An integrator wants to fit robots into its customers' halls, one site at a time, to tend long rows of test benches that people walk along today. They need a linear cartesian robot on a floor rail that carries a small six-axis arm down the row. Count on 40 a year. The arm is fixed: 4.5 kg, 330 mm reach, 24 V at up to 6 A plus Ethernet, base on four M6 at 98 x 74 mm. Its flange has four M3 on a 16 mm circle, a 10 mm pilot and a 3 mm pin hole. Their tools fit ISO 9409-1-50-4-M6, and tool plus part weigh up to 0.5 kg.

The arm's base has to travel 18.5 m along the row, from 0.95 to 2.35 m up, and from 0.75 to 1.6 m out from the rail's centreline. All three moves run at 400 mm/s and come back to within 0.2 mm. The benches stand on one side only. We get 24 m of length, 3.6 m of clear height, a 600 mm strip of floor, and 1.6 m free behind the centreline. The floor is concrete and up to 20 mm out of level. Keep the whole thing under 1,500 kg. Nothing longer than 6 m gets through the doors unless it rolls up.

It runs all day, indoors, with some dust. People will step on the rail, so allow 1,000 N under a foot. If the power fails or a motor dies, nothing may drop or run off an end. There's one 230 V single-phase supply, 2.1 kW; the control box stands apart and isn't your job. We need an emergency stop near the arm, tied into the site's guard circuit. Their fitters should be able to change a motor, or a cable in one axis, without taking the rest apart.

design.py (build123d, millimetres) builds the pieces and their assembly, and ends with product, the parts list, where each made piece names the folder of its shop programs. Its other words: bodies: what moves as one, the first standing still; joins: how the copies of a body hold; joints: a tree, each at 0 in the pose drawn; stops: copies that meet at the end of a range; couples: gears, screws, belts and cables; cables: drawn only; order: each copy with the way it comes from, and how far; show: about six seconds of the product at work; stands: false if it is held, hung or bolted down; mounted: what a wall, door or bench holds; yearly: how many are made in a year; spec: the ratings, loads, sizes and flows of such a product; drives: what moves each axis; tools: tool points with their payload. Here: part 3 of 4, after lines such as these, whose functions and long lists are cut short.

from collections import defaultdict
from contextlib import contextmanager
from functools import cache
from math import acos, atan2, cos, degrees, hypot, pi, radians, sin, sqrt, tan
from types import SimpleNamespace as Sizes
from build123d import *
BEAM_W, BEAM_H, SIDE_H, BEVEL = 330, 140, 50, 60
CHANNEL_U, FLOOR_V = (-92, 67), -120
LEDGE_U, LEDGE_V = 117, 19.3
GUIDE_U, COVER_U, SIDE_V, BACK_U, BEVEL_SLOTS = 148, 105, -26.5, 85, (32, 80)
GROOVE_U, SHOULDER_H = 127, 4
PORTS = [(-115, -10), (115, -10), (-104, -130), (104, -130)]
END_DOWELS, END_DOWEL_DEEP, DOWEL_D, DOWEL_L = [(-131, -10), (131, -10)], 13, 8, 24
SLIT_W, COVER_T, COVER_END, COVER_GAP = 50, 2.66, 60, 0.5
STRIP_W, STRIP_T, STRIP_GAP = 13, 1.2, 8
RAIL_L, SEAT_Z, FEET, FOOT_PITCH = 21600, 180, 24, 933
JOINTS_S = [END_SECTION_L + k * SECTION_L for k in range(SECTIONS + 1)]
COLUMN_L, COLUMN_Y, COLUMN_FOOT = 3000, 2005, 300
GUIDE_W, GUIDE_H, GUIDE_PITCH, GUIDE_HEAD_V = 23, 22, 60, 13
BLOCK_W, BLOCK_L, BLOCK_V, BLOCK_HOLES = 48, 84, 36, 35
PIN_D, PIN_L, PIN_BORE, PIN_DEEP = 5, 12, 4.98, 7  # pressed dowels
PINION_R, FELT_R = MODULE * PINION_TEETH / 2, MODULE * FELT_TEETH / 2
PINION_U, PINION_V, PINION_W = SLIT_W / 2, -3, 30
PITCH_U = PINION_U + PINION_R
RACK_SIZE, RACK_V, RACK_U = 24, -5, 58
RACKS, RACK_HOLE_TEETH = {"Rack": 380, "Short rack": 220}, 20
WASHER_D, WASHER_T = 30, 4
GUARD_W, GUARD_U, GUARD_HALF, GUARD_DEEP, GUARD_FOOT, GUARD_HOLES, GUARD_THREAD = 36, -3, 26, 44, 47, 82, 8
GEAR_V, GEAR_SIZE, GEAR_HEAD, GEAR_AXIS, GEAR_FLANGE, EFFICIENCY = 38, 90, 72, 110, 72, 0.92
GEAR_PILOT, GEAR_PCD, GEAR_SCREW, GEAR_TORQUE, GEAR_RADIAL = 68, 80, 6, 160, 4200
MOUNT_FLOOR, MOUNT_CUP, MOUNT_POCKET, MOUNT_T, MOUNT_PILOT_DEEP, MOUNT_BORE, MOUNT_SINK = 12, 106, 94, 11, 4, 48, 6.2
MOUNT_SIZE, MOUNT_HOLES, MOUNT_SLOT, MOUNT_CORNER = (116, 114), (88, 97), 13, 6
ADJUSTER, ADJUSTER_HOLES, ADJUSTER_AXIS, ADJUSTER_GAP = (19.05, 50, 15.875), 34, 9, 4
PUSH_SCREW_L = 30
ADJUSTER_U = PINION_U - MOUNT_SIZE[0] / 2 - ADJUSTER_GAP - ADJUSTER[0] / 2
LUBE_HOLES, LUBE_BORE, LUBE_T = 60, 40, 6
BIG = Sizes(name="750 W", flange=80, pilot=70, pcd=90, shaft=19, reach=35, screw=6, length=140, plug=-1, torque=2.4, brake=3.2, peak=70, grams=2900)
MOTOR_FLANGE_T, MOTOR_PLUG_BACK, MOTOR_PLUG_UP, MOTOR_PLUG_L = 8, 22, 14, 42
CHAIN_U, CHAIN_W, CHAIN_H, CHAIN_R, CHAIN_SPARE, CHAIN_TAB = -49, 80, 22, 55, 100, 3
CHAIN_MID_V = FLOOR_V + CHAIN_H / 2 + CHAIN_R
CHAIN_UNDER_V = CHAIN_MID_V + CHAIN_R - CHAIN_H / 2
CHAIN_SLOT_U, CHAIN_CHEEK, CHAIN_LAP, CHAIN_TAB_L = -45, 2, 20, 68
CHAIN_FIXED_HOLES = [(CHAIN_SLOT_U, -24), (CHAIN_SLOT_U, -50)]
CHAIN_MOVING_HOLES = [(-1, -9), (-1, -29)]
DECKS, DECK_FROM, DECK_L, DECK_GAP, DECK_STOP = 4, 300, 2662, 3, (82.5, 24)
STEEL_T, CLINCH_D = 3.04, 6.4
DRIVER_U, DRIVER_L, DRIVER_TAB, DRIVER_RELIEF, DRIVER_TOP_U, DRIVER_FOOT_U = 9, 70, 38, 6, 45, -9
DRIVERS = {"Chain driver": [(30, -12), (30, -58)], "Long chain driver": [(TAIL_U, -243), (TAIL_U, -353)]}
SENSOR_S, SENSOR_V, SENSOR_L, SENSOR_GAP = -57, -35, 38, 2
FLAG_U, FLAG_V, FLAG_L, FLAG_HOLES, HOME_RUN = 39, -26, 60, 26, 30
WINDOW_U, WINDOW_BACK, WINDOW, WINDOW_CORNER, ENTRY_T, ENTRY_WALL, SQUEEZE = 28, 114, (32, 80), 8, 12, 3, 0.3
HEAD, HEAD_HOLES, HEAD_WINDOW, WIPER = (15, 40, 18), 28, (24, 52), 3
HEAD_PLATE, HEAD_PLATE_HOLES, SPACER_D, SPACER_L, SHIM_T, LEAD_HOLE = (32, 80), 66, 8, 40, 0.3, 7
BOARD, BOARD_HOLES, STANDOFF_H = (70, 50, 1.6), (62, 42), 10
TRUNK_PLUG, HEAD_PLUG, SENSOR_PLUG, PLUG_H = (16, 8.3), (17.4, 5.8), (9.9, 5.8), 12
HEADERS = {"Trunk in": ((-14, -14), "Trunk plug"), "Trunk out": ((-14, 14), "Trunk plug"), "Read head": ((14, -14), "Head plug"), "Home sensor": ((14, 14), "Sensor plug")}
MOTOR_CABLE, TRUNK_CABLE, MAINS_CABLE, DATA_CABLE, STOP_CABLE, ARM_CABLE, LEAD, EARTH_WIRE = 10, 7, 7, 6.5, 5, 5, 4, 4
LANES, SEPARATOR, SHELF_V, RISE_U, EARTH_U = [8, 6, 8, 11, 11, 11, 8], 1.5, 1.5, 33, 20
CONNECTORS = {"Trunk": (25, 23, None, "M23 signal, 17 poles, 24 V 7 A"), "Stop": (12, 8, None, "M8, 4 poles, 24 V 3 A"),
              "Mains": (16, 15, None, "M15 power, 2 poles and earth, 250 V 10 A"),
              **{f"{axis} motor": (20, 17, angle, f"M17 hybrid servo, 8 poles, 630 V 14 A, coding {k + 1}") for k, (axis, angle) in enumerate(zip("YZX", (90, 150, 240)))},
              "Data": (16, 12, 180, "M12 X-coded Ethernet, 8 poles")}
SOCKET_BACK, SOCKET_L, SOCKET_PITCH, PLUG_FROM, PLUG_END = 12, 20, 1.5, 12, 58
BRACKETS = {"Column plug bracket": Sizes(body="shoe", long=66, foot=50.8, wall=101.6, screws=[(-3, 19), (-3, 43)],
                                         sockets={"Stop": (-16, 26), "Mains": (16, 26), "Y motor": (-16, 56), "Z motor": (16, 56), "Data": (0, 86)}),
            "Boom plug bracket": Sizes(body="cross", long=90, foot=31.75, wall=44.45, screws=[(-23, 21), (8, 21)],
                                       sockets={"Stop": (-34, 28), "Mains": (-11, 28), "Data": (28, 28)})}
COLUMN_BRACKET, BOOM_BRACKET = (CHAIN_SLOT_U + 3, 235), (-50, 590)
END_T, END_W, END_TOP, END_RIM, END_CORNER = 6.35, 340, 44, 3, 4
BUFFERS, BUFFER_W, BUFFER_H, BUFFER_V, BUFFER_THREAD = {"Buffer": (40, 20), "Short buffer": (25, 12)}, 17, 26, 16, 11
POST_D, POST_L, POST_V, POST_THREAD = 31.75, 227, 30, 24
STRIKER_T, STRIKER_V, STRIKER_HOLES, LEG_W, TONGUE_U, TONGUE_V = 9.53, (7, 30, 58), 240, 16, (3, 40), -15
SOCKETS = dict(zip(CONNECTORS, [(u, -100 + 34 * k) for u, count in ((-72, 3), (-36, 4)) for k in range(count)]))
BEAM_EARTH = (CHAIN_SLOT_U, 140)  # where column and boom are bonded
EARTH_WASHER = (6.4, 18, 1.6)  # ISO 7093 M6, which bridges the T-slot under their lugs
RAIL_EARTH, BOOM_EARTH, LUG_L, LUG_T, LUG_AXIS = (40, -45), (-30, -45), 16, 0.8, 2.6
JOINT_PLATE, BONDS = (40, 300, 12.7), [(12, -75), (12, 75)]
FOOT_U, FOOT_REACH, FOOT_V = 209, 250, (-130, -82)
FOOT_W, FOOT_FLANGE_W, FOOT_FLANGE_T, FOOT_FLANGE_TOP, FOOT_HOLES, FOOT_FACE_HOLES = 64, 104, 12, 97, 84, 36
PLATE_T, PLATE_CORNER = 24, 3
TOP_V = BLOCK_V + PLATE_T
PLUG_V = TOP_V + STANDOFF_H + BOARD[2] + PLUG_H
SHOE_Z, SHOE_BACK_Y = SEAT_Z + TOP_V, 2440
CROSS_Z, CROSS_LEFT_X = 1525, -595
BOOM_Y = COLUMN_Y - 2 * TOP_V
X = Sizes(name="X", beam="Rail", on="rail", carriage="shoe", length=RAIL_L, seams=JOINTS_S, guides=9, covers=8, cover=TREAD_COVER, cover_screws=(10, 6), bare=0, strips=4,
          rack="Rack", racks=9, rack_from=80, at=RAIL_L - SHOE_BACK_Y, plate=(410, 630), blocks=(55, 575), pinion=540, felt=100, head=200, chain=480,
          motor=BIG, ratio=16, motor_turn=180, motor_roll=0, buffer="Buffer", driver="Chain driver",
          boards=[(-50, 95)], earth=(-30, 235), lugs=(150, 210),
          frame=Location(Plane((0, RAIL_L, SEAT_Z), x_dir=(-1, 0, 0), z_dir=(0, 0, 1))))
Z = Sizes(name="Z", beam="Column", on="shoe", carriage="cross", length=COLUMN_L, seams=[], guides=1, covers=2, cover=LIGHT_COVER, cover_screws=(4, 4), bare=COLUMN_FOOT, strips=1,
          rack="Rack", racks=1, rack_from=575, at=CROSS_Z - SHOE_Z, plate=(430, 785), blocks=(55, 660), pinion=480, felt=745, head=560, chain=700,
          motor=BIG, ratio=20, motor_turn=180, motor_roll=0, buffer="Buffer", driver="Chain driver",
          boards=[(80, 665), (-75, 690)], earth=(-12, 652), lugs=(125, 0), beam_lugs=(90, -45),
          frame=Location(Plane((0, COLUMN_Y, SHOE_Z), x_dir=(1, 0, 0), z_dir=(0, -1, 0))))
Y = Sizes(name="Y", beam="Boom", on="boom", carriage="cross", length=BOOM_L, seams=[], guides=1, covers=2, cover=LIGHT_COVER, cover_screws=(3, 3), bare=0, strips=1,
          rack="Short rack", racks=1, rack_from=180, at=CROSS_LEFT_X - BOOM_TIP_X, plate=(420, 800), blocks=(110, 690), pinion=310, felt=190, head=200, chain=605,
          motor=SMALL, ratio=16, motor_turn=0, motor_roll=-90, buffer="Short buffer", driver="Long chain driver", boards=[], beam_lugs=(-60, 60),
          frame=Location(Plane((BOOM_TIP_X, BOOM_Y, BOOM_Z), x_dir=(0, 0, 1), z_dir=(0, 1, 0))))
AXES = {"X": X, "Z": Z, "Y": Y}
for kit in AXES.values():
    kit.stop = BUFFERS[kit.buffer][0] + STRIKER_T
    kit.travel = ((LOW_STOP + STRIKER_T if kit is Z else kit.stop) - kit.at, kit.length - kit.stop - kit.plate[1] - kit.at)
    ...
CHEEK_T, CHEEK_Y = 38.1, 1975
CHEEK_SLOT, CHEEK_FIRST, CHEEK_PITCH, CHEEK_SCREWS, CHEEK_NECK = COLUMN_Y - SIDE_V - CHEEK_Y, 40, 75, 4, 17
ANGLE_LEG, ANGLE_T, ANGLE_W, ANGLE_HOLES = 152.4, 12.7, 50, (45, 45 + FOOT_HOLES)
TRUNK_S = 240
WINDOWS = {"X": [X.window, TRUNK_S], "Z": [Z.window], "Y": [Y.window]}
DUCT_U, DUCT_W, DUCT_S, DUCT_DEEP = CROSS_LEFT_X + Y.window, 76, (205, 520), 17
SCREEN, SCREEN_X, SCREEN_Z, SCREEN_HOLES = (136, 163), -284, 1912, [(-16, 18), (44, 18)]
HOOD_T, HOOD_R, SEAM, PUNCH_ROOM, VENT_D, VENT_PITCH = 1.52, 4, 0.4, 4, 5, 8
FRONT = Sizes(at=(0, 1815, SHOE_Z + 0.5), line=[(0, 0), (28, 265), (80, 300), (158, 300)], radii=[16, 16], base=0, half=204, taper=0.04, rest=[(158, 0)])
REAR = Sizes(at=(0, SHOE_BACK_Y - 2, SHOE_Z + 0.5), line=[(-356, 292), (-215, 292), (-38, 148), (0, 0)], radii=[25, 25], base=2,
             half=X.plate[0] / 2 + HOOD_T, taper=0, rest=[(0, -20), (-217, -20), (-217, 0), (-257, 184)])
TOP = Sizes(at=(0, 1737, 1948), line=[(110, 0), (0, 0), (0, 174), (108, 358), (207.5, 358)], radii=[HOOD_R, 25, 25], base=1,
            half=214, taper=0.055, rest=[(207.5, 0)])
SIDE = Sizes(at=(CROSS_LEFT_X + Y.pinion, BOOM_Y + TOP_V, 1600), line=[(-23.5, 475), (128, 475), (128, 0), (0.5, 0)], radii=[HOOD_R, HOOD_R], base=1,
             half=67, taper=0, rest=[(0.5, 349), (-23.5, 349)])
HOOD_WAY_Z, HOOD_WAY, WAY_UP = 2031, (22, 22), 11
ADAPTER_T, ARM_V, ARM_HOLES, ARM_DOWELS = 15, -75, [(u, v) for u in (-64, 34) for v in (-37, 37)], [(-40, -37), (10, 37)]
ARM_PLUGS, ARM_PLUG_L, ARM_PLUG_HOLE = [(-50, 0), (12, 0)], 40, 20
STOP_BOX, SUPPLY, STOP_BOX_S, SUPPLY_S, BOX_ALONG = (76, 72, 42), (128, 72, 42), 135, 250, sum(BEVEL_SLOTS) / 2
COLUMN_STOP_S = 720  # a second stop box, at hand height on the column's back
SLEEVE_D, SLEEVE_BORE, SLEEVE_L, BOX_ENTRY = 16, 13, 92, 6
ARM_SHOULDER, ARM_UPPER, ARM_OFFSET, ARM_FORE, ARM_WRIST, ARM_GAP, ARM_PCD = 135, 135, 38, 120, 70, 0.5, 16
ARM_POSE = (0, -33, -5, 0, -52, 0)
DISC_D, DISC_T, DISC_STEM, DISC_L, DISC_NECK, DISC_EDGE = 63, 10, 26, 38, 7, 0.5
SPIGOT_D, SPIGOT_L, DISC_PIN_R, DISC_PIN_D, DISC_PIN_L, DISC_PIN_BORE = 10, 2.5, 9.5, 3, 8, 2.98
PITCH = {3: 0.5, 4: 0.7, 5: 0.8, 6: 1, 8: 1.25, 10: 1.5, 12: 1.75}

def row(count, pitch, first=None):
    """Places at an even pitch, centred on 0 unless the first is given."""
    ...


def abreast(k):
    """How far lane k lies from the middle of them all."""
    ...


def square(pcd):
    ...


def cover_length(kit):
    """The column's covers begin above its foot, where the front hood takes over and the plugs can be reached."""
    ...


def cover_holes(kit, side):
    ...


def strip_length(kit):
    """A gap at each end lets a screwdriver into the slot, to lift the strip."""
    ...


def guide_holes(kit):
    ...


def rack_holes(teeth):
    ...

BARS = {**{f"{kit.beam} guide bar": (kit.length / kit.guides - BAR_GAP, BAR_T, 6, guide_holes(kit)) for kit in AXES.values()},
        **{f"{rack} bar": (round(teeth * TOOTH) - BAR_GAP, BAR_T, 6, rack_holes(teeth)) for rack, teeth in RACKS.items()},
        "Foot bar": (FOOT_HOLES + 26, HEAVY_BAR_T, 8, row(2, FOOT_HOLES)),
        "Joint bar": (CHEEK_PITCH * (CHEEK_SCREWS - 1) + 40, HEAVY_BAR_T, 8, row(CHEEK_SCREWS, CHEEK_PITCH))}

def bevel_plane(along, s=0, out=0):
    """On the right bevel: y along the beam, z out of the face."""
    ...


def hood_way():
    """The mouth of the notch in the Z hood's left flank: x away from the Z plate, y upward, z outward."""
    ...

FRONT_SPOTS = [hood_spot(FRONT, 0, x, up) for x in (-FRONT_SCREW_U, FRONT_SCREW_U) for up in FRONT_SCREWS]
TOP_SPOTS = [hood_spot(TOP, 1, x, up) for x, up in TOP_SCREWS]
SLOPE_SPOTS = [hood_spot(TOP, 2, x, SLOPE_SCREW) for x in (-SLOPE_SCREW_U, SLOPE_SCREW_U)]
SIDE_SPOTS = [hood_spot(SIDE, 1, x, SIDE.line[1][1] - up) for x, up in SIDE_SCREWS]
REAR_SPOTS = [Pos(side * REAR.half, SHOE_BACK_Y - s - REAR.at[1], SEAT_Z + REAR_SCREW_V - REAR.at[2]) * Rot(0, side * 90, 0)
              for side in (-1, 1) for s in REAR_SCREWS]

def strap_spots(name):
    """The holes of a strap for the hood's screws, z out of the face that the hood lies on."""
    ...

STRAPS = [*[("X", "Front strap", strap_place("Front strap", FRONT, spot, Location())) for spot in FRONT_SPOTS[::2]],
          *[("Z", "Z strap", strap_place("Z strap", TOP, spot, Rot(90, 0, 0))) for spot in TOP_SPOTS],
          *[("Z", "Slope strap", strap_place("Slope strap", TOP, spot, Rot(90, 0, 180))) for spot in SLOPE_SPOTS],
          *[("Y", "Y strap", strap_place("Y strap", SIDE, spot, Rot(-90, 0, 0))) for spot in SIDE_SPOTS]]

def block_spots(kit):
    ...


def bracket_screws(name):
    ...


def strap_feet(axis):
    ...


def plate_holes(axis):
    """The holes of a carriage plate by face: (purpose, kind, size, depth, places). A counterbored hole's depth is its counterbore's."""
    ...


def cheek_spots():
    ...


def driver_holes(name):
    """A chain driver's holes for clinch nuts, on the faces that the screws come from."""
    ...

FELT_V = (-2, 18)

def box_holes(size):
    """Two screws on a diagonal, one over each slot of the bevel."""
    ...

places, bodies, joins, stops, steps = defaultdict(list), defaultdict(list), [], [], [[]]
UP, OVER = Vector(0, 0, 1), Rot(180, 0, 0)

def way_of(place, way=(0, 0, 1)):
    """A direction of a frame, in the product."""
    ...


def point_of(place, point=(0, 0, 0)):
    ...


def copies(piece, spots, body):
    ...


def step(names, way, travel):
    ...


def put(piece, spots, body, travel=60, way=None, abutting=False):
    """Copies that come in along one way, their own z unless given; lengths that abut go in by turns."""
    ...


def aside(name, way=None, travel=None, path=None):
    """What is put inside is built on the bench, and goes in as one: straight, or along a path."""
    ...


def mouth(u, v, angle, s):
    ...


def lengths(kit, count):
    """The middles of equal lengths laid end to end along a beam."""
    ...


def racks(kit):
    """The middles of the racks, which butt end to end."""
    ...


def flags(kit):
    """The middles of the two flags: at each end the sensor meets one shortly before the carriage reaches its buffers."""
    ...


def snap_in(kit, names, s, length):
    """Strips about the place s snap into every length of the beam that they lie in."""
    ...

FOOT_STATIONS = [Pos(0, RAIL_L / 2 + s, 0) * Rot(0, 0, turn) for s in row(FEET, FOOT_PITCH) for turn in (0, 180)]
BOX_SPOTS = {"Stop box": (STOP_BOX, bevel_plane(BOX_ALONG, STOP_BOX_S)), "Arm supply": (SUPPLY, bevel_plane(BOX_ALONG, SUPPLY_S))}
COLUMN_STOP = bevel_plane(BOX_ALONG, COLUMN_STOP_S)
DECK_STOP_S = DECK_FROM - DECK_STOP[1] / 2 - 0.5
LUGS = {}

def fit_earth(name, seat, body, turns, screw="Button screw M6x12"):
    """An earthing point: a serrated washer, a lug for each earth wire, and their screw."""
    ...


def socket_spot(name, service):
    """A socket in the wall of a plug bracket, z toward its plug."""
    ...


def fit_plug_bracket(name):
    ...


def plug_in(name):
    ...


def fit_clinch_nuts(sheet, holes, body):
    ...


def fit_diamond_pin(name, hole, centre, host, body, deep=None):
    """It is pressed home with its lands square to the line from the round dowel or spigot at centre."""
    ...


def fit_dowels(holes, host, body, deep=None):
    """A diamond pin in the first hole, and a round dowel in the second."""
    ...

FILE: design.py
def fit_beam(kit, more_bars):
    """Profile, everything that slides into its slots, then guides, racks, scale, chain and covers."""
    at, on = kit.frame, kit.on
    along, kit.profiles = way_of(at, (0, 1, 0)), []
    for s in (0, *kit.seams):
        if s:
            fit_dowels([at * Pos(u, s, v) * Rot(-90, 0, 0) for u, v in END_DOWELS], kit.profiles[-1], on, END_DOWEL_DEEP)
        kit.profiles += put("Rail end profile" if kit.seams and s in (0, kit.seams[-1]) else f"{kit.beam} profile", [at * Pos(0, s, 0)], on, 300, along)
    guides = [at * Pos(side * GUIDE_U, s, 0) for side in (-1, 1) for s in lengths(kit, kit.guides)]
    covers = [at * Pos(0, s, LEDGE_V) for s in row(kit.covers, cover_length(kit), kit.bare + cover_length(kit) / 2)]
    wide_spots, narrow_spots = [[cover * Pos(side * COVER_U, s, 0) for cover in covers for s in cover_holes(kit, side)] for side in (-1, 1)]
    flag_spots = [at * Pos(PINION_U, flag + s, FLOOR_V) for flag in flags(kit) for s in row(2, FLAG_HOLES)]
    chain_spots = [at * Pos(u, kit.chain_fixed + s, FLOOR_V) for u, s in CHAIN_FIXED_HOLES]
    slid = [(f"{kit.beam} guide bar", guides), ("Slot nut", [*wide_spots, *narrow_spots, *flag_spots, *chain_spots]),
            (f"{kit.rack} bar", [at * Pos(RACK_U, s, RACK_V) for s in racks(kit)]),
            *[(piece, [at * spot for spot in spots]) for piece, spots in more_bars]]
    step([name for piece, spots in slid for name in copies(piece, spots, on)], along, kit.length)
    if kit is X:
        put("Joining plate", [at * Pos(PINION_U, s, FLOOR_V) for s in JOINTS_S], on, 200)
        put("Cap screw M8x25", [at * Pos(PINION_U, s + hole, FLOOR_V + JOINT_PLATE[2]) for s in JOINTS_S for hole in BARS["Joint bar"][3]], on, 160)
        put("Set screw M6x12", [at * Pos(PINION_U + u, joint + s, FLOOR_V + 12) for joint in JOINTS_S for u, s in BONDS], on, 160)
    else:
        put("Earth washer", [at * Pos(*BEAM_EARTH, FLOOR_V)], on, 30)
        fit_earth(kit.beam, at * Pos(*BEAM_EARTH, FLOOR_V + EARTH_WASHER[2]), on, kit.beam_lugs, "Button screw M6x16")
    if kit is Z:
        fit_plug_bracket("Column plug bracket")
    put(f"{kit.beam} guide", guides, on, abutting=True)
    put("Cap screw M6x25", [guide * Pos(0, s, GUIDE_HEAD_V) for guide in guides for s in guide_holes(kit)], on, 40)
    kit.rack_copies = put(kit.rack, [at * Pos(PITCH_U, s, RACK_V) for s in racks(kit)], on, abutting=True)
    put("Cap screw M6x30", [at * Pos(RACK_U, s + hole, RACK_V + RACK_SIZE - 7) for s in racks(kit) for hole in rack_holes(RACKS[kit.rack])], on, 45)
    tape, = put(f"{kit.beam} scale", [at * Pos(GROOVE_U, kit.length / 2, 0)], on)
    joins.extend([tape, profile, "glue"] for profile in kit.profiles)
    put("Home flag", [at * Pos(0, s, FLOOR_V) for s in flags(kit)], on, 160)
    put("Button screw M5x16", [spot * Pos(0, 0, STEEL_T) for spot in flag_spots], on, 160)
    driver = kit.car * Pos(0, kit.chain, 0)
    # A chain rolls in its trough and follows its moving end, which is pinned to it, and the rail's upper run sags and glides.
    step(copies(f"{kit.beam} chain", [at * Pos(CHAIN_U, kit.chain_loop, CHAIN_MID_V)], on) + copies(f"{kit.beam} chain end", [driver], kit.carriage), way_of(at), 160)
    put("Button screw M5x16", [spot * Pos(0, 0, CHAIN_TAB) for spot in chain_spots], on, 30)
    if kit is X:
        put("Deck stop", [at * Pos(CHAIN_U, DECK_STOP_S, FLOOR_V)], on, 160)
        put("Button screw M5x16", [at * Pos(CHAIN_SLOT_U, DECK_STOP_S, FLOOR_V + STEEL_T)], on, 160)
        for s in row(DECKS, DECK_L + DECK_GAP, DECK_FROM + DECK_L / 2):
            snap_in(kit, put("Glide deck", [at * Pos(CHAIN_U, s, FLOOR_V)], on, 160), s, DECK_L)
    sensor = driver * Pos(FLAG_U - SENSOR_GAP, SENSOR_S, SENSOR_V) * Rot(0, 90, 0)
    web = FLAG_U - SENSOR_GAP - DRIVER_U
    put(f"{kit.beam} rack cover", covers, on)
    put("Button screw M5x16", [spot * Pos(0, 0, COVER_T) for spot in narrow_spots], on, 30)
    with aside(f"{kit.name} driver", path=[way_of(at, (0, -50, 0)), way_of(at, (0, 0, 100))]):
        fit_clinch_nuts(*put(kit.driver, [driver], kit.carriage), [driver * Pos(hole) for hole in driver_holes(kit.driver)], kit.carriage)
        put("Home sensor", [sensor], kit.carriage)
        put("Sensor nut", [sensor * Pos(0, 0, STEEL_T - web), sensor * Pos(0, 0, -web) * OVER], kit.carriage, 40)
    put("Button screw M5x8", [driver * Pos(u, s, CHAIN_UNDER_V + CHAIN_TAB) for u, s in CHAIN_MOVING_HOLES], kit.carriage, 40)
    put(f"{kit.beam} chain cover", covers, on)
    put("Button screw M5x16", [spot * Pos(0, 0, kit.cover.thick) for spot in wide_spots], on, 30)


def fit_slot_covers(kit):
    slots = [(side * BEAM_W / 2, SIDE_V, -side * 90) for side in (-1, 1)] + [(side * BACK_U, -BEAM_H, 180) for side in (-1, 1) if kit is Y]
    length = strip_length(kit)
    for s in row(kit.strips, length + STRIP_GAP, kit.bare + STRIP_GAP + length / 2):
        snap_in(kit, put(f"{kit.beam} slot cover", [kit.frame * mouth(*slot, s) for slot in slots], kit.on, 20), s, length)


def hole_spots(kit, purpose, seat=False):
    """The holes of a carriage plate that serve one purpose, z out of the face: at their mouths, or at the seats of their counterbores."""
    return [kit.car * (Pos(u, s, TOP_V) if face == "top" else Pos(u, s, BLOCK_V) * OVER) * Pos(0, 0, -depth if seat else 0)
            for face, holes in plate_holes(kit.name).items() for use, _, _, depth, spots in holes if use == purpose for u, s in spots]


def wheel(kit, s, radius):
    """A wheel that rolls on the rack, turned so that its teeth lie in the gaps."""
    return kit.car * Pos(PITCH_U - radius, s, 0) * Rot(0, 0, -degrees((kit.at + s - kit.rack_from) / radius))


def fit_blocks(kit):
    """The blocks slide on from the far end, each with its grease nipple outward."""
    spots = [kit.car * Pos(u, s, 0) * Rot(0, 0, 180 * (u < 0)) for u, s in block_spots(kit)]
    put("Guide block", spots, kit.carriage, kit.length - kit.at + BLOCK_L, way_of(kit.car, (0, 1, 0)))


def fit_plate(kit, way, travel):
    """A carriage plate with its strikers, the liners of its windows, and the two pins that the master guide's blocks lie against."""
    car, body = kit.car, kit.carriage
    with aside(f"{kit.name} plate", way, travel):
        plate, = put(f"{kit.name} plate", [car * Pos(0, 0, BLOCK_V)], body)
        pressed = put("Dowel 5x12", [spot * Pos(0, 0, -PIN_DEEP) for spot in hole_spots(kit, "block pins")], body)
        pressed += put("Cable entry", [car * Pos(WINDOW_U, s, BLOCK_V) for s in WINDOWS[kit.name]], body, way=way_of(car, (0, 0, -1)))
        joins.extend([name, plate, "press"] for name in pressed)
        kit.strikers = []
        for out, s in ((-1, 0), (1, kit.plate[1])):
            kit.strikers += put("Striker", [car * Pos(0, s + max(out, 0) * STRIKER_T, 0) * Rot(90, 0, 0)], body, way=way_of(car, (0, out, 0)))
            put("Button screw M6x20", [car * Pos(u, s + out * STRIKER_T, BLOCK_V + PLATE_T / 2) * Rot(-90 * out, 0, 0) for u in row(2, STRIKER_HOLES)], body)
        if kit is X:
            post = Z.frame * Pos(PINION_U, 0, POST_V) * Rot(-90, 0, 0)
            put("Buffer post", [post], body)
            put("Cap screw M10x35", hole_spots(X, "buffer post", True), body)
            Z.low_stop = put("Shock absorber", [post * Pos(0, 0, POST_L)], body)
            fit_dowels(hole_spots(X, "column dowels"), plate, body)


def fit_read_head(kit):
    """It goes in from above, through the carriage plate."""
    body, top = kit.carriage, kit.car * Pos(GROOVE_U, kit.head, TOP_V + SHIM_T)
    put("Head shim", hole_spots(kit, "head plate"), body, 20)
    with aside(f"{kit.name} read head", way_of(top), 70):
        put("Read head", [top * Pos(0, 0, -SPACER_L)], body)
        put("Head spacer", [top * Pos(0, s, -SPACER_L) for s in row(2, HEAD_HOLES)], body)
        sheet, = put("Head plate", [top], body)
        put("Cap screw M4x50", [top * Pos(0, s, STEEL_T) for s in row(2, HEAD_HOLES)], body)
        joins.append([*put("Lead grommet", [top], body, 30, way_of(top, (-1, 0, 0))), sheet, "press"])
    put("Button screw M5x12", [top * Pos(0, s, STEEL_T) for s in row(2, HEAD_PLATE_HOLES)], body, 20)

def fit_carriage(kit):
    """Once the plate lies on its blocks: their screws, read head, hood straps, drive, lubricator and boards."""
    car, body, motor, name = kit.car, kit.carriage, kit.motor, kit.name
    up = way_of(car)
    put("Cap screw M6x25", hole_spots(kit, "guide blocks", True), body, 40)
    put("Cap screw M5x20", hole_spots(kit, "chain driver", True), body, 40)
    fit_read_head(kit)
    put("Mesh adjuster", [car * Pos(ADJUSTER_U, kit.pinion, TOP_V)], body)
    put("Cap screw M6x25", [spot * Pos(0, 0, ADJUSTER[2]) for spot in hole_spots(kit, "adjuster")], body, 28)
    for k, (axis, strap, place) in enumerate(STRAPS):
        if axis == name == "X":
            put(strap, [place], body, 30)
        elif axis == name:
            with aside(f"strap {k + 1}", up, 30):
                fit_clinch_nuts(*put(strap, [place], body), [place * spot for spot in strap_spots(strap)], body)
    put("Button screw M5x16" if kit is X else "Button screw M5x12", strap_feet(name), body, 20)

    mount = car * Pos(PINION_U, kit.pinion, GEAR_V)
    gearbox = mount * Rot(0, 0, kit.motor_turn)
    kit.motor_at = gearbox * Pos(GEAR_FLANGE, 0, GEAR_AXIS) * Rot(kit.motor_roll, 0, 0)
    kit.pinion_at = pinion = wheel(kit, kit.pinion, PINION_R)
    with aside(f"{name} drive", up, 100):
        case, = copies(f"{name} gearbox", [gearbox], body)
        kit.output, = copies(f"{name} gearbox output", [pinion * Pos(0, 0, GEAR_V)], f"{name} pinion")
        kit.input, = copies(f"{name} gearbox input", [kit.motor_at * Pos(-GEAR_FLANGE, 0, 0)], f"{name} rotor")
        step([case, kit.output, kit.input], up, 100)
        kit.motor_copies = copies(f"Motor {motor.name}", [kit.motor_at], body) + copies(f"Motor {motor.name} rotor", [kit.motor_at], f"{name} rotor")
        step(kit.motor_copies, way_of(kit.motor_at, (1, 0, 0)), 60)
        put(f"Cap screw M{motor.screw}x20", [kit.motor_at * Rot(0, 90, 0) * Pos(x, y, MOTOR_FLANGE_T) for x, y in square(motor.pcd)], body, 30)
        put("Drive mount", [mount], body, 100, way_of(car, (0, 0, -1)))
        put("Cap screw M6x20", [mount * Pos(u, s, MOUNT_SINK - MOUNT_FLOOR) * OVER for u, s in square(GEAR_PCD)], body)
        kit.pinion_copy, = put("Pinion", [pinion * Pos(0, 0, PINION_V)], f"{name} pinion", 50, way_of(car, (0, 0, -1)))
        put("Pinion washer", [pinion * Pos(0, 0, PINION_V) * OVER], f"{name} pinion")
        put("Cap screw M8x25", [pinion * Pos(0, 0, PINION_V - WASHER_T) * OVER], f"{name} pinion")
        guard = mount * Pos(GUARD_U, 0, -MOUNT_FLOOR)
        put("Pinion guard", [guard], body, way=way_of(car, (0, 0, -1)))
        put("Button screw M4x8", [guard * Pos(0, s, -HOOD_T) * OVER for s in row(2, GUARD_HOLES)], body)
    put("Washer M8", [spot * Pos(0, 0, MOUNT_T) for spot in hole_spots(kit, "drive mount")], body, 200)
    put("Cap screw M8x25", [spot * Pos(0, 0, MOUNT_T + 1.6) for spot in hole_spots(kit, "drive mount")], body, 200)
    push = mount * Pos(-MOUNT_SIZE[0] / 2, 0, TOP_V - GEAR_V + ADJUSTER_AXIS) * Rot(0, -90, 0)
    put(f"Set screw M6x{PUSH_SCREW_L}", [push * Pos(0, 0, PUSH_SCREW_L)], body, 30)
    put("Nut M6", [push * Pos(0, 0, ADJUSTER_GAP + ADJUSTER[0])], body, 20)
    kit.felt_at = wheel(kit, kit.felt, FELT_R)
    kit.felt_copy, = copies("Felt wheel", [kit.felt_at * Pos(0, 0, FELT_V[0])], f"{name} felt wheel")
    step([*copies("Lubricator", [car * Pos(PITCH_U - FELT_R, kit.felt, TOP_V)], body), kit.felt_copy], up, 80)
    put("Cap screw M5x16", [spot * Pos(0, 0, LUBE_T) for spot in hole_spots(kit, "lubricator")], body, 30)
    if kit.boards:
        fit_earth(f"{name} plate", *hole_spots(kit, "earth screw"), body, kit.lugs)
        standoffs = hole_spots(kit, "board standoffs")
        put("Standoff", standoffs, body, 20)
        for k, (u, s) in enumerate(kit.boards):
            with aside(f"{name} board {k + 1}", up, 60):
                board, = put("Junction board", [car * Pos(u, s, TOP_V + STANDOFF_H)], body)
                for (x, y), plug in HEADERS.values():
                    joins.append([*put(plug, [car * Pos(u + x, s + y, PLUG_V - PLUG_H)], body, 20), board, "solder"])
        put("Button screw M3x6", [spot * Pos(0, 0, STANDOFF_H + BOARD[2]) for spot in standoffs], body, 20)


def end_frame(kit, far):
    """An end face of a beam, z outward."""
    return kit.frame * (Pos(0, kit.length, 0) * Rot(90, 180, 0) if far else Rot(90, 0, 0))


def fit_end(kit, far, piece):
    """An end plate with its two buffers."""
    end, thick = end_frame(kit, far), ADAPTER_T if piece == "Arm adapter" else END_T
    spots = [end * Pos(side * GROOVE_U, BUFFER_V, 0) for side in (-1, 1)]
    with aside(f"{kit.name} {piece.lower()}", way_of(end), 40):
        put(piece, [end], kit.on)
        buffers = put(kit.buffer, [spot * OVER for spot in spots], kit.on)
        put("Button screw M6x25" if thick == ADAPTER_T else "Button screw M6x16", [spot * Pos(0, 0, thick) for spot in spots], kit.on)
        if piece == "Socket plate":
            # The stud stands out as the terminal of the protective conductor.
            fit_earth(piece, end * Pos(RAIL_EARTH) * OVER, kit.on, (0, -60), "Earth stud")
            put("Lock washer", [end * Pos(*RAIL_EARTH, thick)], kit.on, 30)
            put("Earth nut", [end * Pos(*RAIL_EARTH, thick + LUG_T)], kit.on, 30)
        if piece == "Arm adapter":
            fit_earth(piece, end * Pos(BOOM_EARTH) * OVER, kit.on, [0])
    if thick == ADAPTER_T:
        put("Cap screw M8x25", [end * Pos(u, v, thick - 8.5) for u, v in PORTS], kit.on, 40)
    else:
        put("Button screw M8x25", [end * Pos(u, v, thick) for u, v in PORTS], kit.on, 40)
    return buffers


def fit_feet():
    brackets = [X.frame * station for station in FOOT_STATIONS]
    floor = [bracket * Pos(FOOT_U, 0, -SEAT_Z) for bracket in brackets]
    put("Foot bracket", brackets, "rail", 40, [0, 0, -1])
    put("Cap screw M8x25", [bracket * bevel_plane(along, s, FOOT_FLANGE_T) for bracket in brackets for along in BEVEL_SLOTS for s in row(2, FOOT_HOLES)], "rail", 30)
    feet = put("Levelling foot", floor, "rail", 110, [0, 0, -1])
    put("Lock nut", [bracket * Pos(FOOT_U, 0, FOOT_V[1]) for bracket in brackets], "rail")
    return feet + put("Anchor", floor, "rail", 160)


ARM = end_frame(Y, False) * Pos(0, ARM_V, ADAPTER_T)
# Each joint of the arm: the link that it turns, its place on the link before, its axis, peak torque and speed
ARM_JOINTS = [("Arm shoulder", (0, 0, 0), (0, 0, 1), 16.6, 150), ("Arm upper link", (0, 0, ARM_SHOULDER), (0, 1, 0), 16.6, 150),
              ("Arm elbow", (0, 0, ARM_UPPER), (0, 1, 0), 16.6, 180), ("Arm forearm", (0, 0, ARM_OFFSET), (1, 0, 0), 2.5, 300),
              ("Arm wrist", (ARM_FORE, 0, 0), (0, 1, 0), 2.5, 300), ("Arm flange", (0, 0, 0), (1, 0, 0), 1.5, 500)]
ARM_LINKS = [ARM]
for (_, shift, axis, *_), angle in zip(ARM_JOINTS, ARM_POSE):
    ARM_LINKS.append(ARM_LINKS[-1] * Pos(shift) * Rot(*[angle * k for k in axis]))
DISC = ARM_LINKS[-1] * Pos(ARM_WRIST, 0, 0) * Rot(0, 90, 0)


def fit_box(kit, piece, size, spot):
    """A box on the bevel of a beam, over the sleeve that its cables come through."""
    place = kit.frame * spot
    joins.append([*put("Cable sleeve", [place], kit.on, SLEEVE_L + 10), *kit.profiles, "press"])
    names = copies(piece, [place], kit.on)
    names += copies("Stop button", [place * Pos(0, 0, size[2])], kit.on) if piece == "Stop box" else []
    step(names, way_of(place), 60)
    put("Cap screw M5x16", [place * Pos(x, y, 4) for x, y in box_holes(size)], kit.on)


def fit_tip():
    holes = [ARM * Pos(spot) for spot in ARM_DOWELS]
    fit_diamond_pin("Diamond pin 5x12", *holes, "Arm adapter-1", "boom")
    joins.append([*put("Dowel 5x12", [holes[1] * Pos(0, 0, -PIN_DEEP)], "boom"), "Arm adapter-1", "press"])
    links = copies("Arm base", [ARM], "boom")
    for k, (piece, *_) in enumerate(ARM_JOINTS):
        links += copies(piece, [ARM_LINKS[k + 1]], piece.lower())
    step(links, way_of(ARM), ARM_PLUG_L + 20)
    for screw, (x, y) in zip(copies("Cap screw M6x20", [ARM * Pos(x, y, 8) for x, y in ARM_HOLES], "boom"), ARM_HOLES):
        steps[-1].append({"put": [screw], "path": [way_of(ARM, (0, 0, 40)), way_of(ARM, (0, 4 * y, 0))]})
    with aside("tool disc", way_of(DISC), 60):
        disc, = put("Tool disc", [DISC], "arm flange")
        fit_diamond_pin("Diamond pin 3x8", DISC * Pos(DISC_PIN_R, 0, 0) * OVER, DISC, disc, "arm flange")
    put("Cap screw M3x12", [DISC * Pos(x, y, DISC_NECK) for x, y in square(ARM_PCD)], "arm flange")
    for piece, (size, spot) in BOX_SPOTS.items():
        fit_box(Y, piece, size, spot)
    return links


# Every screw that has no lock nut or serrated washer goes in with medium thread locker.
# The rail
fit_beam(X, [("Foot bar", [station * bevel_plane(along) for station in FOOT_STATIONS for along in BEVEL_SLOTS]),
             ("Joint bar", [Pos(PINION_U, s, FLOOR_V) for s in JOINTS_S]), ("Slot nut", [Pos(CHAIN_SLOT_U, DECK_STOP_S, FLOOR_V)])])
ON_FLOOR = fit_feet()
fit_blocks(X)
X.buffers = [fit_end(X, False, "Socket plate"), fit_end(X, True, "Rail end plate")]
for service, spot in SOCKETS.items():
    put(f"{service} inlet", [end_frame(X, False) * Pos(*spot, END_T)], "rail")

# The column lies on trestles while it gets its carriage and, from below, the shoe's plate; then it is lifted onto the rail's blocks
CHEEK_BAR_S = CHEEK_FIRST + CHEEK_PITCH * (CHEEK_SCREWS - 1) / 2
ANGLES = [Pos(side * BACK_U, COLUMN_Y + BEAM_H, SHOE_Z) for side in (-1, 1)]
EARTHING_NUT = ("Earthing nut", [Pos(*BEAM_EARTH, FLOOR_V)])
with aside("column", [0, 0, 1], 400):
    fit_beam(Z, [("Joint bar", [mouth(side * BEAM_W / 2, SIDE_V, -side * 90, CHEEK_BAR_S) for side in (-1, 1)]),
                 ("Foot bar", [mouth(side * BACK_U, -BEAM_H, 180, sum(ANGLE_HOLES) / 2) for side in (-1, 1)]),
                 ("Slot nut", [Z.frame.inverse() * spot for spot in bracket_screws("Column plug bracket")]
                  + [COLUMN_STOP * Pos(x, y, 0) for x, y in box_holes(STOP_BOX)]), EARTHING_NUT])
    fit_blocks(Z)
    fit_plate(Z, way_of(Z.car), 100)
    fit_carriage(Z)
    fit_plug_bracket("Boom plug bracket")
    plug_in("Boom plug bracket")
    top_buffers = fit_end(Z, True, "End cap")
    fit_plate(X, [0, 0, -1], 400)
    put("Cap screw M10x35", hole_spots(X, "column", True), "shoe", 45)
    for hand, piece in ((1, "Right cheek"), (-1, "Left cheek")):
        cheek = Location(Plane((hand * BEAM_W / 2, CHEEK_Y, SHOE_Z), x_dir=(0, hand, 0), z_dir=(hand, 0, 0)))
        put(piece, [cheek], "shoe")
        put("Cap screw M8x30", [cheek * Pos(hand * y, z, CHEEK_NECK) for y, z in cheek_spots()], "shoe")
    put("Cap screw M10x35", hole_spots(X, "cheeks", True), "shoe", 45)
    put("Column angle", ANGLES, "shoe")
    put("Cap screw M8x25", [angle * spot for angle in ANGLES for far in ANGLE_HOLES
                            for spot in (Pos(0, far, ANGLE_T), Pos(0, ANGLE_T, far) * Rot(-90, 0, 0))], "shoe", 30)
Z.buffers = [Z.low_stop, top_buffers]
fit_carriage(X)
plug_in("Column plug bracket")
fit_dowels(hole_spots(Z, "Y plate dowels"), "Z plate-1", "cross")

# The boom with its carriage, bolted to the Z plate through the margins of the Y plate
with aside("boom", [0, -1, 0], 400):
    fit_beam(Y, [("Slot nut", [spot * Pos(x, y, 0) for size, spot in BOX_SPOTS.values() for x, y in box_holes(size)]), EARTHING_NUT])
    fit_blocks(Y)
    fit_plate(Y, way_of(Y.car), 100)
    fit_carriage(Y)
    Y.buffers = [fit_end(Y, False, "Arm adapter"), fit_end(Y, True, "End cap")]
put("Cap screw M8x30", hole_spots(Y, "Z plate", True), "cross")
ARM_COPIES = fit_tip()
fit_box(Z, "Stop box", STOP_BOX, COLUMN_STOP)

# Slot covers and hoods
for kit in AXES.values():
    fit_slot_covers(kit)
for piece, hood, spots, body, way in (("Front hood", FRONT, FRONT_SPOTS, "shoe", [0, -1, 0]), ("Rear hood", REAR, REAR_SPOTS, "shoe", [0, 1, 0]),
                                      ("Z hood", TOP, TOP_SPOTS + SLOPE_SPOTS, "cross", [0, -1, 0]), ("Y hood", SIDE, SIDE_SPOTS, "cross", [0, 1, 0])):
    if hood is TOP:
        with aside("Z hood", way, 400):
            sheet, = put(piece, [Pos(*hood.at)], body)
            joins.append([*put("Hood grommet", [Pos(*hood.at) * hood_way()], body, 30, [0, 1, 0]), sheet, "press"])
    else:
        put(piece, [Pos(*hood.at)], body, 400, way)
    put("Button screw M5x12" if hood is REAR else "Button screw M5x8", [Pos(*hood.at) * spot for spot in spots], body, 20)
put("Hood screen", [Pos(SCREEN_X, BOOM_Y + BLOCK_V, SCREEN_Z) * Rot(90, 0, 0)], "cross")
put("Button screw M5x12", [spot * Pos(0, 0, COVER_T) for spot in hole_spots(Y, "hood screen")], "cross", 20)


# ---------------------------------------------------------------- cables
# The control box, which stands apart on one 230 V supply with a 16 A breaker, plugs into the seven sockets of the rail's far end plate.
# Each service has a connector of its own size or coding. The cables part at the same connectors in the column's foot and on the Z plate,
#   and the trunk at its boards: rail, column and boom are wired one by one, and a worn cable is changed in one beam only.
# Drive rails: three servo drives, 230 V; X and Z 4.5 A rated, 13.5 A peak; Y 2.8 A rated, 8.4 A peak. Each motor has one
#   hybrid cable: 4 G 1 mm2 for its phases and earth, a pair for its 24 V 0.5 A brake, a pair for its encoder.
#   Together the motors give at most 1250 W at their shafts: at that limit X and Y are slowed before Z.
# Sensor rail: 24 V 1 A from the control box, on the 14-core trunk through the three junction boards. Each board feeds one read head
#   and one home sensor through a 0.5 A fuse. The heads share one BiSS-C clock and go to the controller's three-channel input;
#   each sensor goes to its drive's limit input, which also homes it: on a flag the drive stops, and only lets the axis back off.
# Arm rail: 230 V 1 A behind a C4 breaker of its own in the control box, on 3 G 0.75 mm2 to the supply on the boom (a short there draws
#   120 A, and 40 A trip it at once), and 24 V 6 A from there to the arm. Ethernet runs to the arm's base.
# Stop circuit: two 24 V channels from the safety relay through the fixed button on the control box, the pendant's button, the input for
#   the cell's guard doors or scanner and the buttons on the column and the boom, and back. Category 1: the drives ramp down within their torque limit,
#   the brakes close, and after 0.3 s the relay opens the safe-torque-off inputs and the contactor of the arm's rail.
# Earth: a 6 mm2 conductor of its own from the control box to the stud on the far end plate, which the mains socket's earth joins; then
#   a 2.5 mm2 wire through the chains to the X plate, the column, the Z plate, the boom and the arm adapter.
#   Each motor and the arm's supply has the earth core of its own cable besides.
# The cables in the chains are made for a bend of five diameters, and are tied to the combs at both ends.
BEND, MOTOR_BEND, LEAD_BEND = 25, 30, 14
LOW_V, HIGH_V, DUCT_V = CHAIN_MID_V - CHAIN_R, CHAIN_MID_V + CHAIN_R, TOP_V - 12
ACROSS_V = HIGH_V - 5  # under the lip of the wide cover
UNDER_SHELF, ON_SHELF = -4, 5
LANE = {service: k for k, service in enumerate(CONNECTORS)}
Z_EARTH_LANE = LANE["X motor"]  # which is free in the column's chain
BOOM_LANE = {"Sensor": 0, "Earth": 1, "Data": 2, "Mains": 3, "Stop": 4}
EAST, WEST, ON, BACK, OUT, IN = (1, 0, 0), (-1, 0, 0), (0, 1, 0), (0, -1, 0), (0, 0, 1), (0, 0, -1)  # +u, -u, +s, -s, +v, -v


def via(body, frame, *points):
    return [[body, point_of(frame, at), way_of(frame, way)] for at, way in points]


def reverse(route):
    return [[body, at, [-k + 0.0 for k in way]] for body, at, way in reversed(route)]


def lane(k):
    return CHAIN_U + abreast(k)


def window_row(kit, k):
    return kit.window + abreast(k)


def trunk_row(k):
    return TRUNK_S + abreast(k)


def through_chain(kit, k, s=None, rise=RISE_U, inside=0):
    """From the fixed end of a chain round its loop, then sideways to the slit and up into the carriage plate; inside: toward the loop's middle."""
    u, s, bend = lane(k), s or window_row(kit, k), max(BEND, 3 * (LANES[k] - 1))
    low, high, v = LOW_V + inside, HIGH_V - inside, ACROSS_V - 2 * max(inside, 0)
    sideways = [((u + bend, s, v), EAST)] + [((rise - bend, s, v), EAST)] * (rise - u > 2 * bend + 5)
    return (via(kit.on, kit.frame, ((u, kit.chain_fixed - CHAIN_TAB_L, low), ON), ((u, kit.chain_loop, low), ON),
                ((u, kit.chain_loop + CHAIN_R - inside, CHAIN_MID_V), OUT), ((u, kit.chain_loop, high), BACK))
            + via(kit.carriage, kit.car, ((u, kit.chain, high), BACK), ((u, s + bend, v), BACK), *sideways, ((rise, s, v + bend), OUT), ((rise, s, TOP_V), OUT)))


def along_rail(service, s=None, inside=0):
    """From a socket in the end plate, under the decks and through the rail's chain to the top of the X plate."""
    k, (u, v) = LANE[service], SOCKETS[service]
    return via("rail", X.frame, ((u, SOCKET_BACK - END_T, v), ON), ((lane(k), DECK_FROM - 80, LOW_V + inside), ON)) + through_chain(X, k, s, inside=inside)


def into_plug(bracket, service):
    return via(BRACKETS[bracket].body, socket_spot(bracket, service), ((0, 0, PLUG_END), IN))


def out_of_socket(bracket, service):
    return via(BRACKETS[bracket].body, socket_spot(bracket, service), ((0, 0, -SOCKET_BACK), IN))


def under_shoe(u, k):
    """Down through the trunk's window, and up through the first row of the window under the column."""
    a, b = trunk_row(k), window_row(X, 0)
    return via("shoe", X.car, ((u, a, ACROSS_V + BEND), IN), ((u, a + BEND, ACROSS_V), ON), ((u, b - BEND, ACROSS_V), ON), ((u, b, ACROSS_V + BEND), OUT), ((u, b, TOP_V), OUT))


def past_bracket(u, v):
    """Up the gap between the column's plug bracket and the wall of the trough."""
    return via("shoe", Z.frame, ((u, COLUMN_BRACKET[1] - 30, v), ON), ((u, COLUMN_BRACKET[1] + 55, v), ON))


def up_column(service):
    """From its socket in the column's foot down to the floor, the lowest socket's cable first, and through the chain to the top of the Z plate."""
    k, high = LANE[service], BRACKETS["Column plug bracket"].sockets[service][1]
    return out_of_socket("Column plug bracket", service) + via("shoe", Z.frame, ((lane(k), COLUMN_BRACKET[1] + 6 * high, LOW_V), ON)) + through_chain(Z, k)


def duct_u(name):
    return CROSS_LEFT_X + window_row(Y, BOOM_LANE[name])


def down_duct(name, s, v):
    """From a place over the Z plate down its duct, behind the Y plate, and into a row of the Y plate's window."""
    row_s, deep, bend = window_row(Y, BOOM_LANE[name]), 2 * TOP_V - DUCT_V, BEND - 2
    return (via("cross", Z.car, ((duct_u(name), s, v), BACK), ((duct_u(name), DUCT_S[1] - 75, DUCT_V), BACK))
            + via("cross", Y.car, ((RISE_U + bend, row_s, deep), WEST), ((RISE_U, row_s, deep - bend), IN)))


def along_boom(name, s):
    return reverse(through_chain(Y, BOOM_LANE[name])[:-1]) + via("boom", Y.frame, ((lane(BOOM_LANE[name]), s, LOW_V), BACK))


def to_tip(service, end):
    """From its socket on the Z plate through the boom's chain, and along the boom's floor toward its tip."""
    along, high = BRACKETS["Boom plug bracket"].sockets[service]
    s, v = BOOM_BRACKET[1] + along, TOP_V + high
    return (out_of_socket("Boom plug bracket", service) + via("cross", Z.car, ((duct_u(service) + BEND, s, v), WEST))
            + down_duct(service, s - BEND, v) + along_boom(service, end))


def out_of_box(s, side, off=0, kit=Y):
    """From a box on a beam through its sleeve into the channel, and round toward one end of the beam."""
    sleeve, ahead = kit.frame * bevel_plane(BOX_ALONG, s + off), (0, side, 0)
    return via(kit.on, sleeve, ((0, 0, BOX_ENTRY), IN), ((0, 0, -SLEEVE_L), IN), ((0, side * BEND, -SLEEVE_L - BEND), ahead))


def to_column_stop(side):
    """From the stop cable's lane in the column, below the box (-1) or above it (1), over the other cables and into the box."""
    u, ahead = lane(LANE["Stop"]), (0, -side, 0)
    return (via("shoe", Z.frame, ((u, COLUMN_STOP_S + side * 330, LOW_V), ahead), ((u, COLUMN_STOP_S + side * 200, -60), ahead),
                ((-12, COLUMN_STOP_S + side * 100, -48), (0.6, -0.75 * side, 0.28)))
            + reverse(out_of_box(COLUMN_STOP_S, side, 3.2 * side, Z)))


def into_arm(k):
    return via("boom", ARM, ((*ARM_PLUGS[k], -ARM_PLUG_L - 20), OUT), ((*ARM_PLUGS[k], -ARM_PLUG_L), OUT))


def into_lug(name, k):
    return via(*LUGS[name][k], ((-LUG_L, 0, LUG_AXIS), EAST))


def over_to_lug(kit, s, k):
    """An earth wire, from the top of its window over to its lug."""
    start = Vector(EARTH_U, s)
    way = (Vector(kit.earth) - start).normalized()
    return via(kit.carriage, kit.car, (start + way * LEAD_BEND + UP * (TOP_V + LEAD_BEND), tuple(way))) + into_lug(f"{kit.name} plate", k)


def header(kit, board, name):
    (u, s), (x, y) = kit.boards[board], HEADERS[name][0]
    return u + x, s + y


def arch(kit, a, b, top):
    """Up from one place on a carriage plate, and down into a header's plug."""
    way = (Vector(b) - Vector(a)).normalized()
    r = min(BEND, (Vector(b) - Vector(a)).length / 2 - 1)
    over = lambda point, far: (Vector(point) + way * far + Vector(0, 0, top), tuple(way))
    return via(kit.carriage, kit.car, ((*a, top - r), OUT), over(a, r), over(b, -r), ((*b, top - r), IN), ((*b, PLUG_V), IN))


def from_header(kit, a):
    return via(kit.carriage, kit.car, ((*a, PLUG_V), OUT))


def sensor_lead(kit, s):
    tail, at, r = FLAG_U - SENSOR_GAP - SENSOR_L - 4, kit.chain + SENSOR_S, 18
    straight = [((tail - r, s + r, SENSOR_V), BACK)] * (at - s > 2 * r + 1)
    return via(kit.carriage, kit.car, ((tail, at, SENSOR_V), WEST), ((tail - r, at - r, SENSOR_V), BACK), *straight,
               ((tail, s, SENSOR_V), EAST), ((RISE_U - r, s, SENSOR_V), EAST), ((RISE_U, s, SENSOR_V + r), OUT))


def head_lead(kit):
    return via(kit.carriage, kit.car, ((GROOVE_U, kit.head, TOP_V + SHIM_T - SPACER_L), OUT), ((GROOVE_U, kit.head, TOP_V + 6), OUT))


def motor_plug(kit):
    motor = kit.motor
    return via(kit.carriage, kit.motor_at, ((motor.length - MOTOR_PLUG_BACK + motor.plug * MOTOR_PLUG_L, 0, motor.flange / 2 + MOTOR_PLUG_UP), (-motor.plug, 0, 0)))


OVER_MOTOR_V, OVER_BRACKET_V, Y_MOTOR_V = GEAR_V + GEAR_AXIS + BIG.flange / 2 + MOTOR_PLUG_UP, TOP_V + 65, 2 * TOP_V - GEAR_V - GEAR_AXIS
WAY_U, WAY_S, WAY_V = -211, HOOD_WAY_Z - CROSS_Z, TOP_V + WAY_UP
X_ROW, Y_ROW, Z_ROW = window_row(X, LANE["X motor"]), window_row(Z, LANE["Y motor"]), window_row(Z, LANE["Z motor"])
THICK = {"Stop": STOP_CABLE, "Mains": MAINS_CABLE, "Data": DATA_CABLE}
ROUTES = [
    # Motors
    (MOTOR_CABLE, "orange", along_rail("X motor")
     + via("shoe", X.car, ((12, X_ROW, OVER_MOTOR_V - 35), OUT), ((12, X_ROW + 35, OVER_MOTOR_V), ON), ((12, X.pinion - 35, OVER_MOTOR_V), ON),
           ((12 - 35, X.pinion, OVER_MOTOR_V), WEST)) + motor_plug(X)),
    *[(MOTOR_CABLE, "orange", along_rail(service) + into_plug("Column plug bracket", service)) for service in ("Z motor", "Y motor")],
    (MOTOR_CABLE, "orange", up_column("Z motor")
     + via("cross", Z.car, ((RISE_U, Z_ROW, OVER_MOTOR_V - 35), OUT), ((RISE_U, Z_ROW - 35, OVER_MOTOR_V), BACK),
           ((RISE_U, Z.pinion + 35, OVER_MOTOR_V), BACK), ((RISE_U - 35, Z.pinion, OVER_MOTOR_V), WEST)) + motor_plug(Z)),
    (MOTOR_CABLE, "orange", up_column("Y motor")
     + via("cross", Z.car, ((RISE_U, Y_ROW, OVER_BRACKET_V - 35), OUT), ((RISE_U - 35, Y_ROW, OVER_BRACKET_V), WEST), ((-105, Y_ROW, OVER_BRACKET_V), WEST),
           ((-155, (Y_ROW + WAY_S) / 2, (OVER_BRACKET_V + WAY_V) / 2), (-0.3, -0.78, -0.55)), ((WAY_U + 6, WAY_S, WAY_V), WEST), ((WAY_U, WAY_S, WAY_V), WEST),
           ((WAY_U - MOTOR_BEND, WAY_S, WAY_V - MOTOR_BEND), IN), ((WAY_U - MOTOR_BEND, WAY_S, Y_MOTOR_V + MOTOR_BEND), IN),
           ((WAY_U - MOTOR_BEND, WAY_S - MOTOR_BEND, Y_MOTOR_V), BACK)) + motor_plug(Y)),
    # The stop circuit, the arm's mains and Ethernet: in the rail, in the column, in the boom; and the arm's 24 V
    *[(d, "black", along_rail(service) + into_plug("Column plug bracket", service)) for service, d in THICK.items()],
    *[(d, "black", up_column(service) + into_plug("Boom plug bracket", service)) for service, d in THICK.items() if service != "Stop"],
    (STOP_CABLE, "black", out_of_socket("Column plug bracket", "Stop") + to_column_stop(-1)),
    (STOP_CABLE, "black", reverse(to_column_stop(1)) + through_chain(Z, LANE["Stop"]) + into_plug("Boom plug bracket", "Stop")),
    (STOP_CABLE, "black", to_tip("Stop", STOP_BOX_S + 220) + via("boom", Y.frame, ((-12, STOP_BOX_S + 100, -48), (0.6, -0.75, 0.28))) + reverse(out_of_box(STOP_BOX_S, 1))),
    (MAINS_CABLE, "black", to_tip("Mains", SUPPLY_S + 220) + via("boom", Y.frame, ((-12, SUPPLY_S + 100, -48), (0.6, -0.75, 0.28))) + reverse(out_of_box(SUPPLY_S, 1, 2.7))),
    (DATA_CABLE, "black", to_tip("Data", 300) + into_arm(0)),
    (ARM_CABLE, "black", out_of_box(SUPPLY_S, -1, -3.5) + via("boom", Y.frame, ((25, STOP_BOX_S + 20, -68), BACK)) + into_arm(1)),
    # Sensor trunk: to the shoe's board, on to the Z board, on to the Y board
    (TRUNK_CABLE, "grey", along_rail("Trunk", trunk_row(1), UNDER_SHELF) + arch(X, (RISE_U, trunk_row(1)), header(X, 0, "Trunk in"), 160)),
    (TRUNK_CABLE, "grey", reverse(arch(X, (RISE_U, trunk_row(3)), header(X, 0, "Trunk out"), 172)) + under_shoe(RISE_U, 3) + past_bracket(lane(0) - 4, LOW_V)
     + via("shoe", Z.frame, ((lane(0), 500, LOW_V + UNDER_SHELF), ON)) + through_chain(Z, 0, inside=UNDER_SHELF)
     + arch(Z, (RISE_U, window_row(Z, 0)), header(Z, 0, "Trunk in"), 130)),
    (TRUNK_CABLE, "grey", from_header(Z, header(Z, 0, "Trunk out")) + arch(Z, header(Z, 0, "Trunk out"), header(Z, 1, "Trunk in"), 172)),
    # Read heads; the boom's lead arches over the top of the Y plate, and enters the Z hood from below
    *[(LEAD, "grey", head_lead(kit) + arch(kit, (GROOVE_U, kit.head), header(kit, 0, "Read head"), 148)) for kit in (X, Z)],
    (LEAD, "black", head_lead(Y)
     + via("cross", Y.car, ((GROOVE_U + LEAD_BEND, Y.head, TOP_V + 6 + LEAD_BEND), EAST), ((190, 170, 78), (0.97, -0.15, -0.2)), ((220, 192, 50), (0.15, 0.75, -0.65)),
           ((220, 250, 25), ON), ((218, 320, 22), ON), ((203, 372, 20), ON))
     + via("cross", Z.car, ((-198, 435, 100), ON), ((-196, 525, 128), (0.2, 0.95, 0.25))) + arch(Z, (-172, 570), header(Z, 1, "Read head"), 138)[1:]),
    # Home sensors
    (LEAD, "grey", sensor_lead(X, trunk_row(0)) + arch(X, (RISE_U, trunk_row(0)), header(X, 0, "Home sensor"), 140)),
    (LEAD, "grey", sensor_lead(Z, window_row(Z, Z_EARTH_LANE)) + arch(Z, (RISE_U, window_row(Z, Z_EARTH_LANE)), header(Z, 0, "Home sensor"), 160)),
    (LEAD, "grey", sensor_lead(Y, window_row(Y, BOOM_LANE["Sensor"])) + reverse(down_duct("Sensor", DUCT_S[1], TOP_V + 10))
     + via("cross", Z.car, ((duct_u("Sensor"), 640, TOP_V + 15), ON)) + arch(Z, (duct_u("Sensor"), 640 + BEND), header(Z, 1, "Home sensor"), 125)),
    # Earth: from the mains socket to the stud, and on to the X plate, the column, the Z plate, the boom and the arm adapter
    (EARTH_WIRE, "green", via("rail", X.frame * Pos(SOCKETS["Mains"][0], 0, SOCKETS["Mains"][1]), ((4, SOCKET_BACK - END_T, -4), ON), ((24, 22, -17), EAST), ((60, 22, -17), EAST))
     + into_lug("Socket plate", 0)),
    (EARTH_WIRE, "green", reverse(into_lug("Socket plate", 1))
     + via("rail", X.frame, ((24, 20, -72), ON), ((-12, 190, -56), (-0.5, 0.87, 0)), ((lane(0), DECK_FROM - 5, LOW_V + ON_SHELF), ON))
     + through_chain(X, 0, trunk_row(0), EARTH_U, ON_SHELF) + over_to_lug(X, trunk_row(0), 0)),
    (EARTH_WIRE, "green", reverse(over_to_lug(X, trunk_row(5), 1)) + via("shoe", X.car, ((EARTH_U, trunk_row(5), TOP_V), IN)) + under_shoe(EARTH_U, 5) + into_lug("Column", 0)),
    (EARTH_WIRE, "green", reverse(into_lug("Column", 1)) + past_bracket(lane(0) + 3, FLOOR_V + 4)
     + via("shoe", Z.frame, ((lane(Z_EARTH_LANE), 380, FLOOR_V + 4), ON), ((lane(Z_EARTH_LANE), 800, LOW_V), ON))
     + through_chain(Z, Z_EARTH_LANE, rise=EARTH_U) + over_to_lug(Z, window_row(Z, Z_EARTH_LANE), 0)),
    (EARTH_WIRE, "green", reverse(into_lug("Z plate", 1)) + via("cross", Z.car, ((duct_u("Earth") + BEND, Z.earth[1], TOP_V + 4), WEST))
     + via("cross", Z.car, ((duct_u("Earth"), Z.earth[1] - BEND, TOP_V + 4), BACK)) + down_duct("Earth", DUCT_S[1] - 5, TOP_V + 4) + along_boom("Earth", 240) + into_lug("Boom", 0)),
    (EARTH_WIRE, "green", reverse(into_lug("Boom", 1))
     + via("boom", Y.frame, ((lane(1), 70, -85), (0, -0.75, 0.66)), ((BOOM_EARTH[0] - LUG_L - LEAD_BEND, 18, BOOM_EARTH[1]), BACK)) + into_lug("Arm adapter", 0))]
cables = [{"d": d, "finish": f"{colour} plastic", "through": route} for d, colour, route in ROUTES]

# ---------------------------------------------------------------- the product

ALU, SHEET_ALU, PROFILE_ALU, STEEL, SHEET_STEEL = "aluminium 6061-T6", "aluminium 5052-H32", "aluminium 6063-T6", "mild steel S235", "steel DC01"
ANODISED, ZINC, BLACK, WHITE = "aluminium", "zinc steel", "#1b1d21 paint", "#f0f1f3 paint"

MADE = {**{f"{kit.beam} {piece}": kind for kit in AXES.values()
           for piece, kind in (("profile", (PROFILE_ALU, ANODISED)), ("chain cover", (SHEET_ALU, ANODISED)), ("rack cover", (SHEET_ALU, ANODISED)),
                               ("slot cover", ("PP", "#3fb0dc plastic")))},
        "Rail end profile": (PROFILE_ALU, ANODISED), "Glide deck": ("PVC", "grey plastic"), "Striker": ("structural steel S355", ZINC),
        **dict.fromkeys(BARS, (STEEL, "steel")),
        **dict.fromkeys(["Joining plate", "Rail end plate", "Socket plate", "Buffer post", "Mesh adjuster", *DRIVERS, "Home flag", "Deck stop",
                         "Front strap", "Z strap", "Slope strap", "Y strap", "Head plate", *BRACKETS], (STEEL, ZINC)),
        **dict.fromkeys(["Foot bracket", "X plate", "Z plate", "Y plate", "Right cheek", "Left cheek", "Column angle", "Drive mount",
                         "Arm adapter", "Tool disc"], (ALU, ANODISED)),
        "Pinion guard": (SHEET_STEEL, ZINC), "End cap": (STEEL, BLACK), "Z hood": (SHEET_STEEL, BLACK), "Y hood": (SHEET_STEEL, BLACK),
        "Front hood": (SHEET_STEEL, "#4c535e paint"), "Rear hood": (SHEET_STEEL, "#4c535e paint"), "Hood screen": (SHEET_ALU, ANODISED),
        "Pinion": ("case-hardening steel 16MnCr5", "steel"), "Pinion washer": ("steel C45", "blackened steel"), "Junction board": ("FR4", "green plastic")}


def tapped(d, spots, way, depth, pitch=None, male=False):
    return [{"male": male, "d": d, "pitch": pitch or PITCH[d], "from": [round(v, 3) for v in spot],
             "to": [round(v + depth * k, 3) for v, k in zip(spot, way)]} for spot in spots]


def panel_thread(d):
    return tapped(d, [(0, 0, 0)], DOWN, SOCKET_BACK, SOCKET_PITCH, True)


def coupling_thread(d, male):
    return tapped(d, [(0, 0, PLUG_FROM)], UP, SOCKET_L - PLUG_FROM, 1, male)


def unit(name, material, finish, grams=None, threads=None):
    return {key: value for key, value in (("bought", name), ("material", material), ("finish", finish), ("grams", grams), ("threads", threads)) if value}


DOWN, ARM_NAME = (0, 0, -1), "six-axis arm of servo actuators with brakes and controller, 24 V, reach 330, payload 0.5 kg"
LUBE_NAME, STOP_NAME = "rack lubricator: grease cartridge, axle and felt wheel, module 2", "emergency stop box, two channels"
INNER_CONNECTORS = {service: CONNECTORS[service] for service in BRACKETS["Column plug bracket"].sockets}
BOUGHT = {
    **{name: {"bought": {"Cap": "ISO4762", "Button": "ISO7380", "Set": "ISO4026"}[name.split()[0]] + " " + name.split()[-1], "finish": ZINC}
       for name in places if " screw M" in name},
    "Washer M8": {"bought": "ISO7089 M8"}, "Lock nut": {"bought": "ISO4035 M24x1.5"}, "Sensor nut": {"bought": "ISO4035 M12x1"},
    "Earth stud": {"bought": "ISO4762 M6x20", "finish": ZINC}, "Earth nut": {"bought": "ISO4032 M6"},
    "Nut M6": {"bought": "ISO4032 M6"}, "Clinch nut": {"bought": "CLINCH M5"},
    "Set screw M6x12": unit("cup-point set screw ISO 4029, M6 x 12", "steel", ZINC, threads=tapped(6, [(0, 0, 0)], DOWN, 12, male=True)),
    "Earth washer": unit("large washer ISO 7093, M6", "steel", ZINC),
    "Lock washer": unit("serrated lock washer DIN 6798 A, M6", "steel", ZINC), "Earth lug": unit("ring lug M6 for 2.5 mm2", "copper", "copper"),
    "Lead grommet": unit("slit grommet 7 x 4.5", "rubber", "black rubber"), "Cable sleeve": unit("sleeve grommet 16 x 13", "rubber", "black rubber"),
    "Hood grommet": unit("slit slide-in grommet for a 10 mm cable", "rubber", "black rubber"),
    "Cable entry": unit(f"open grommet {WINDOW[0]} x {WINDOW[1]}", "rubber", "black rubber"),
    "Head shim": unit(f"slotted shim {SHIM_T} for M5", "stainless steel 304", "steel"),
    "Head spacer": unit(f"spacer sleeve {SPACER_D} x 4.3 x {SPACER_L}", "aluminium", ANODISED),
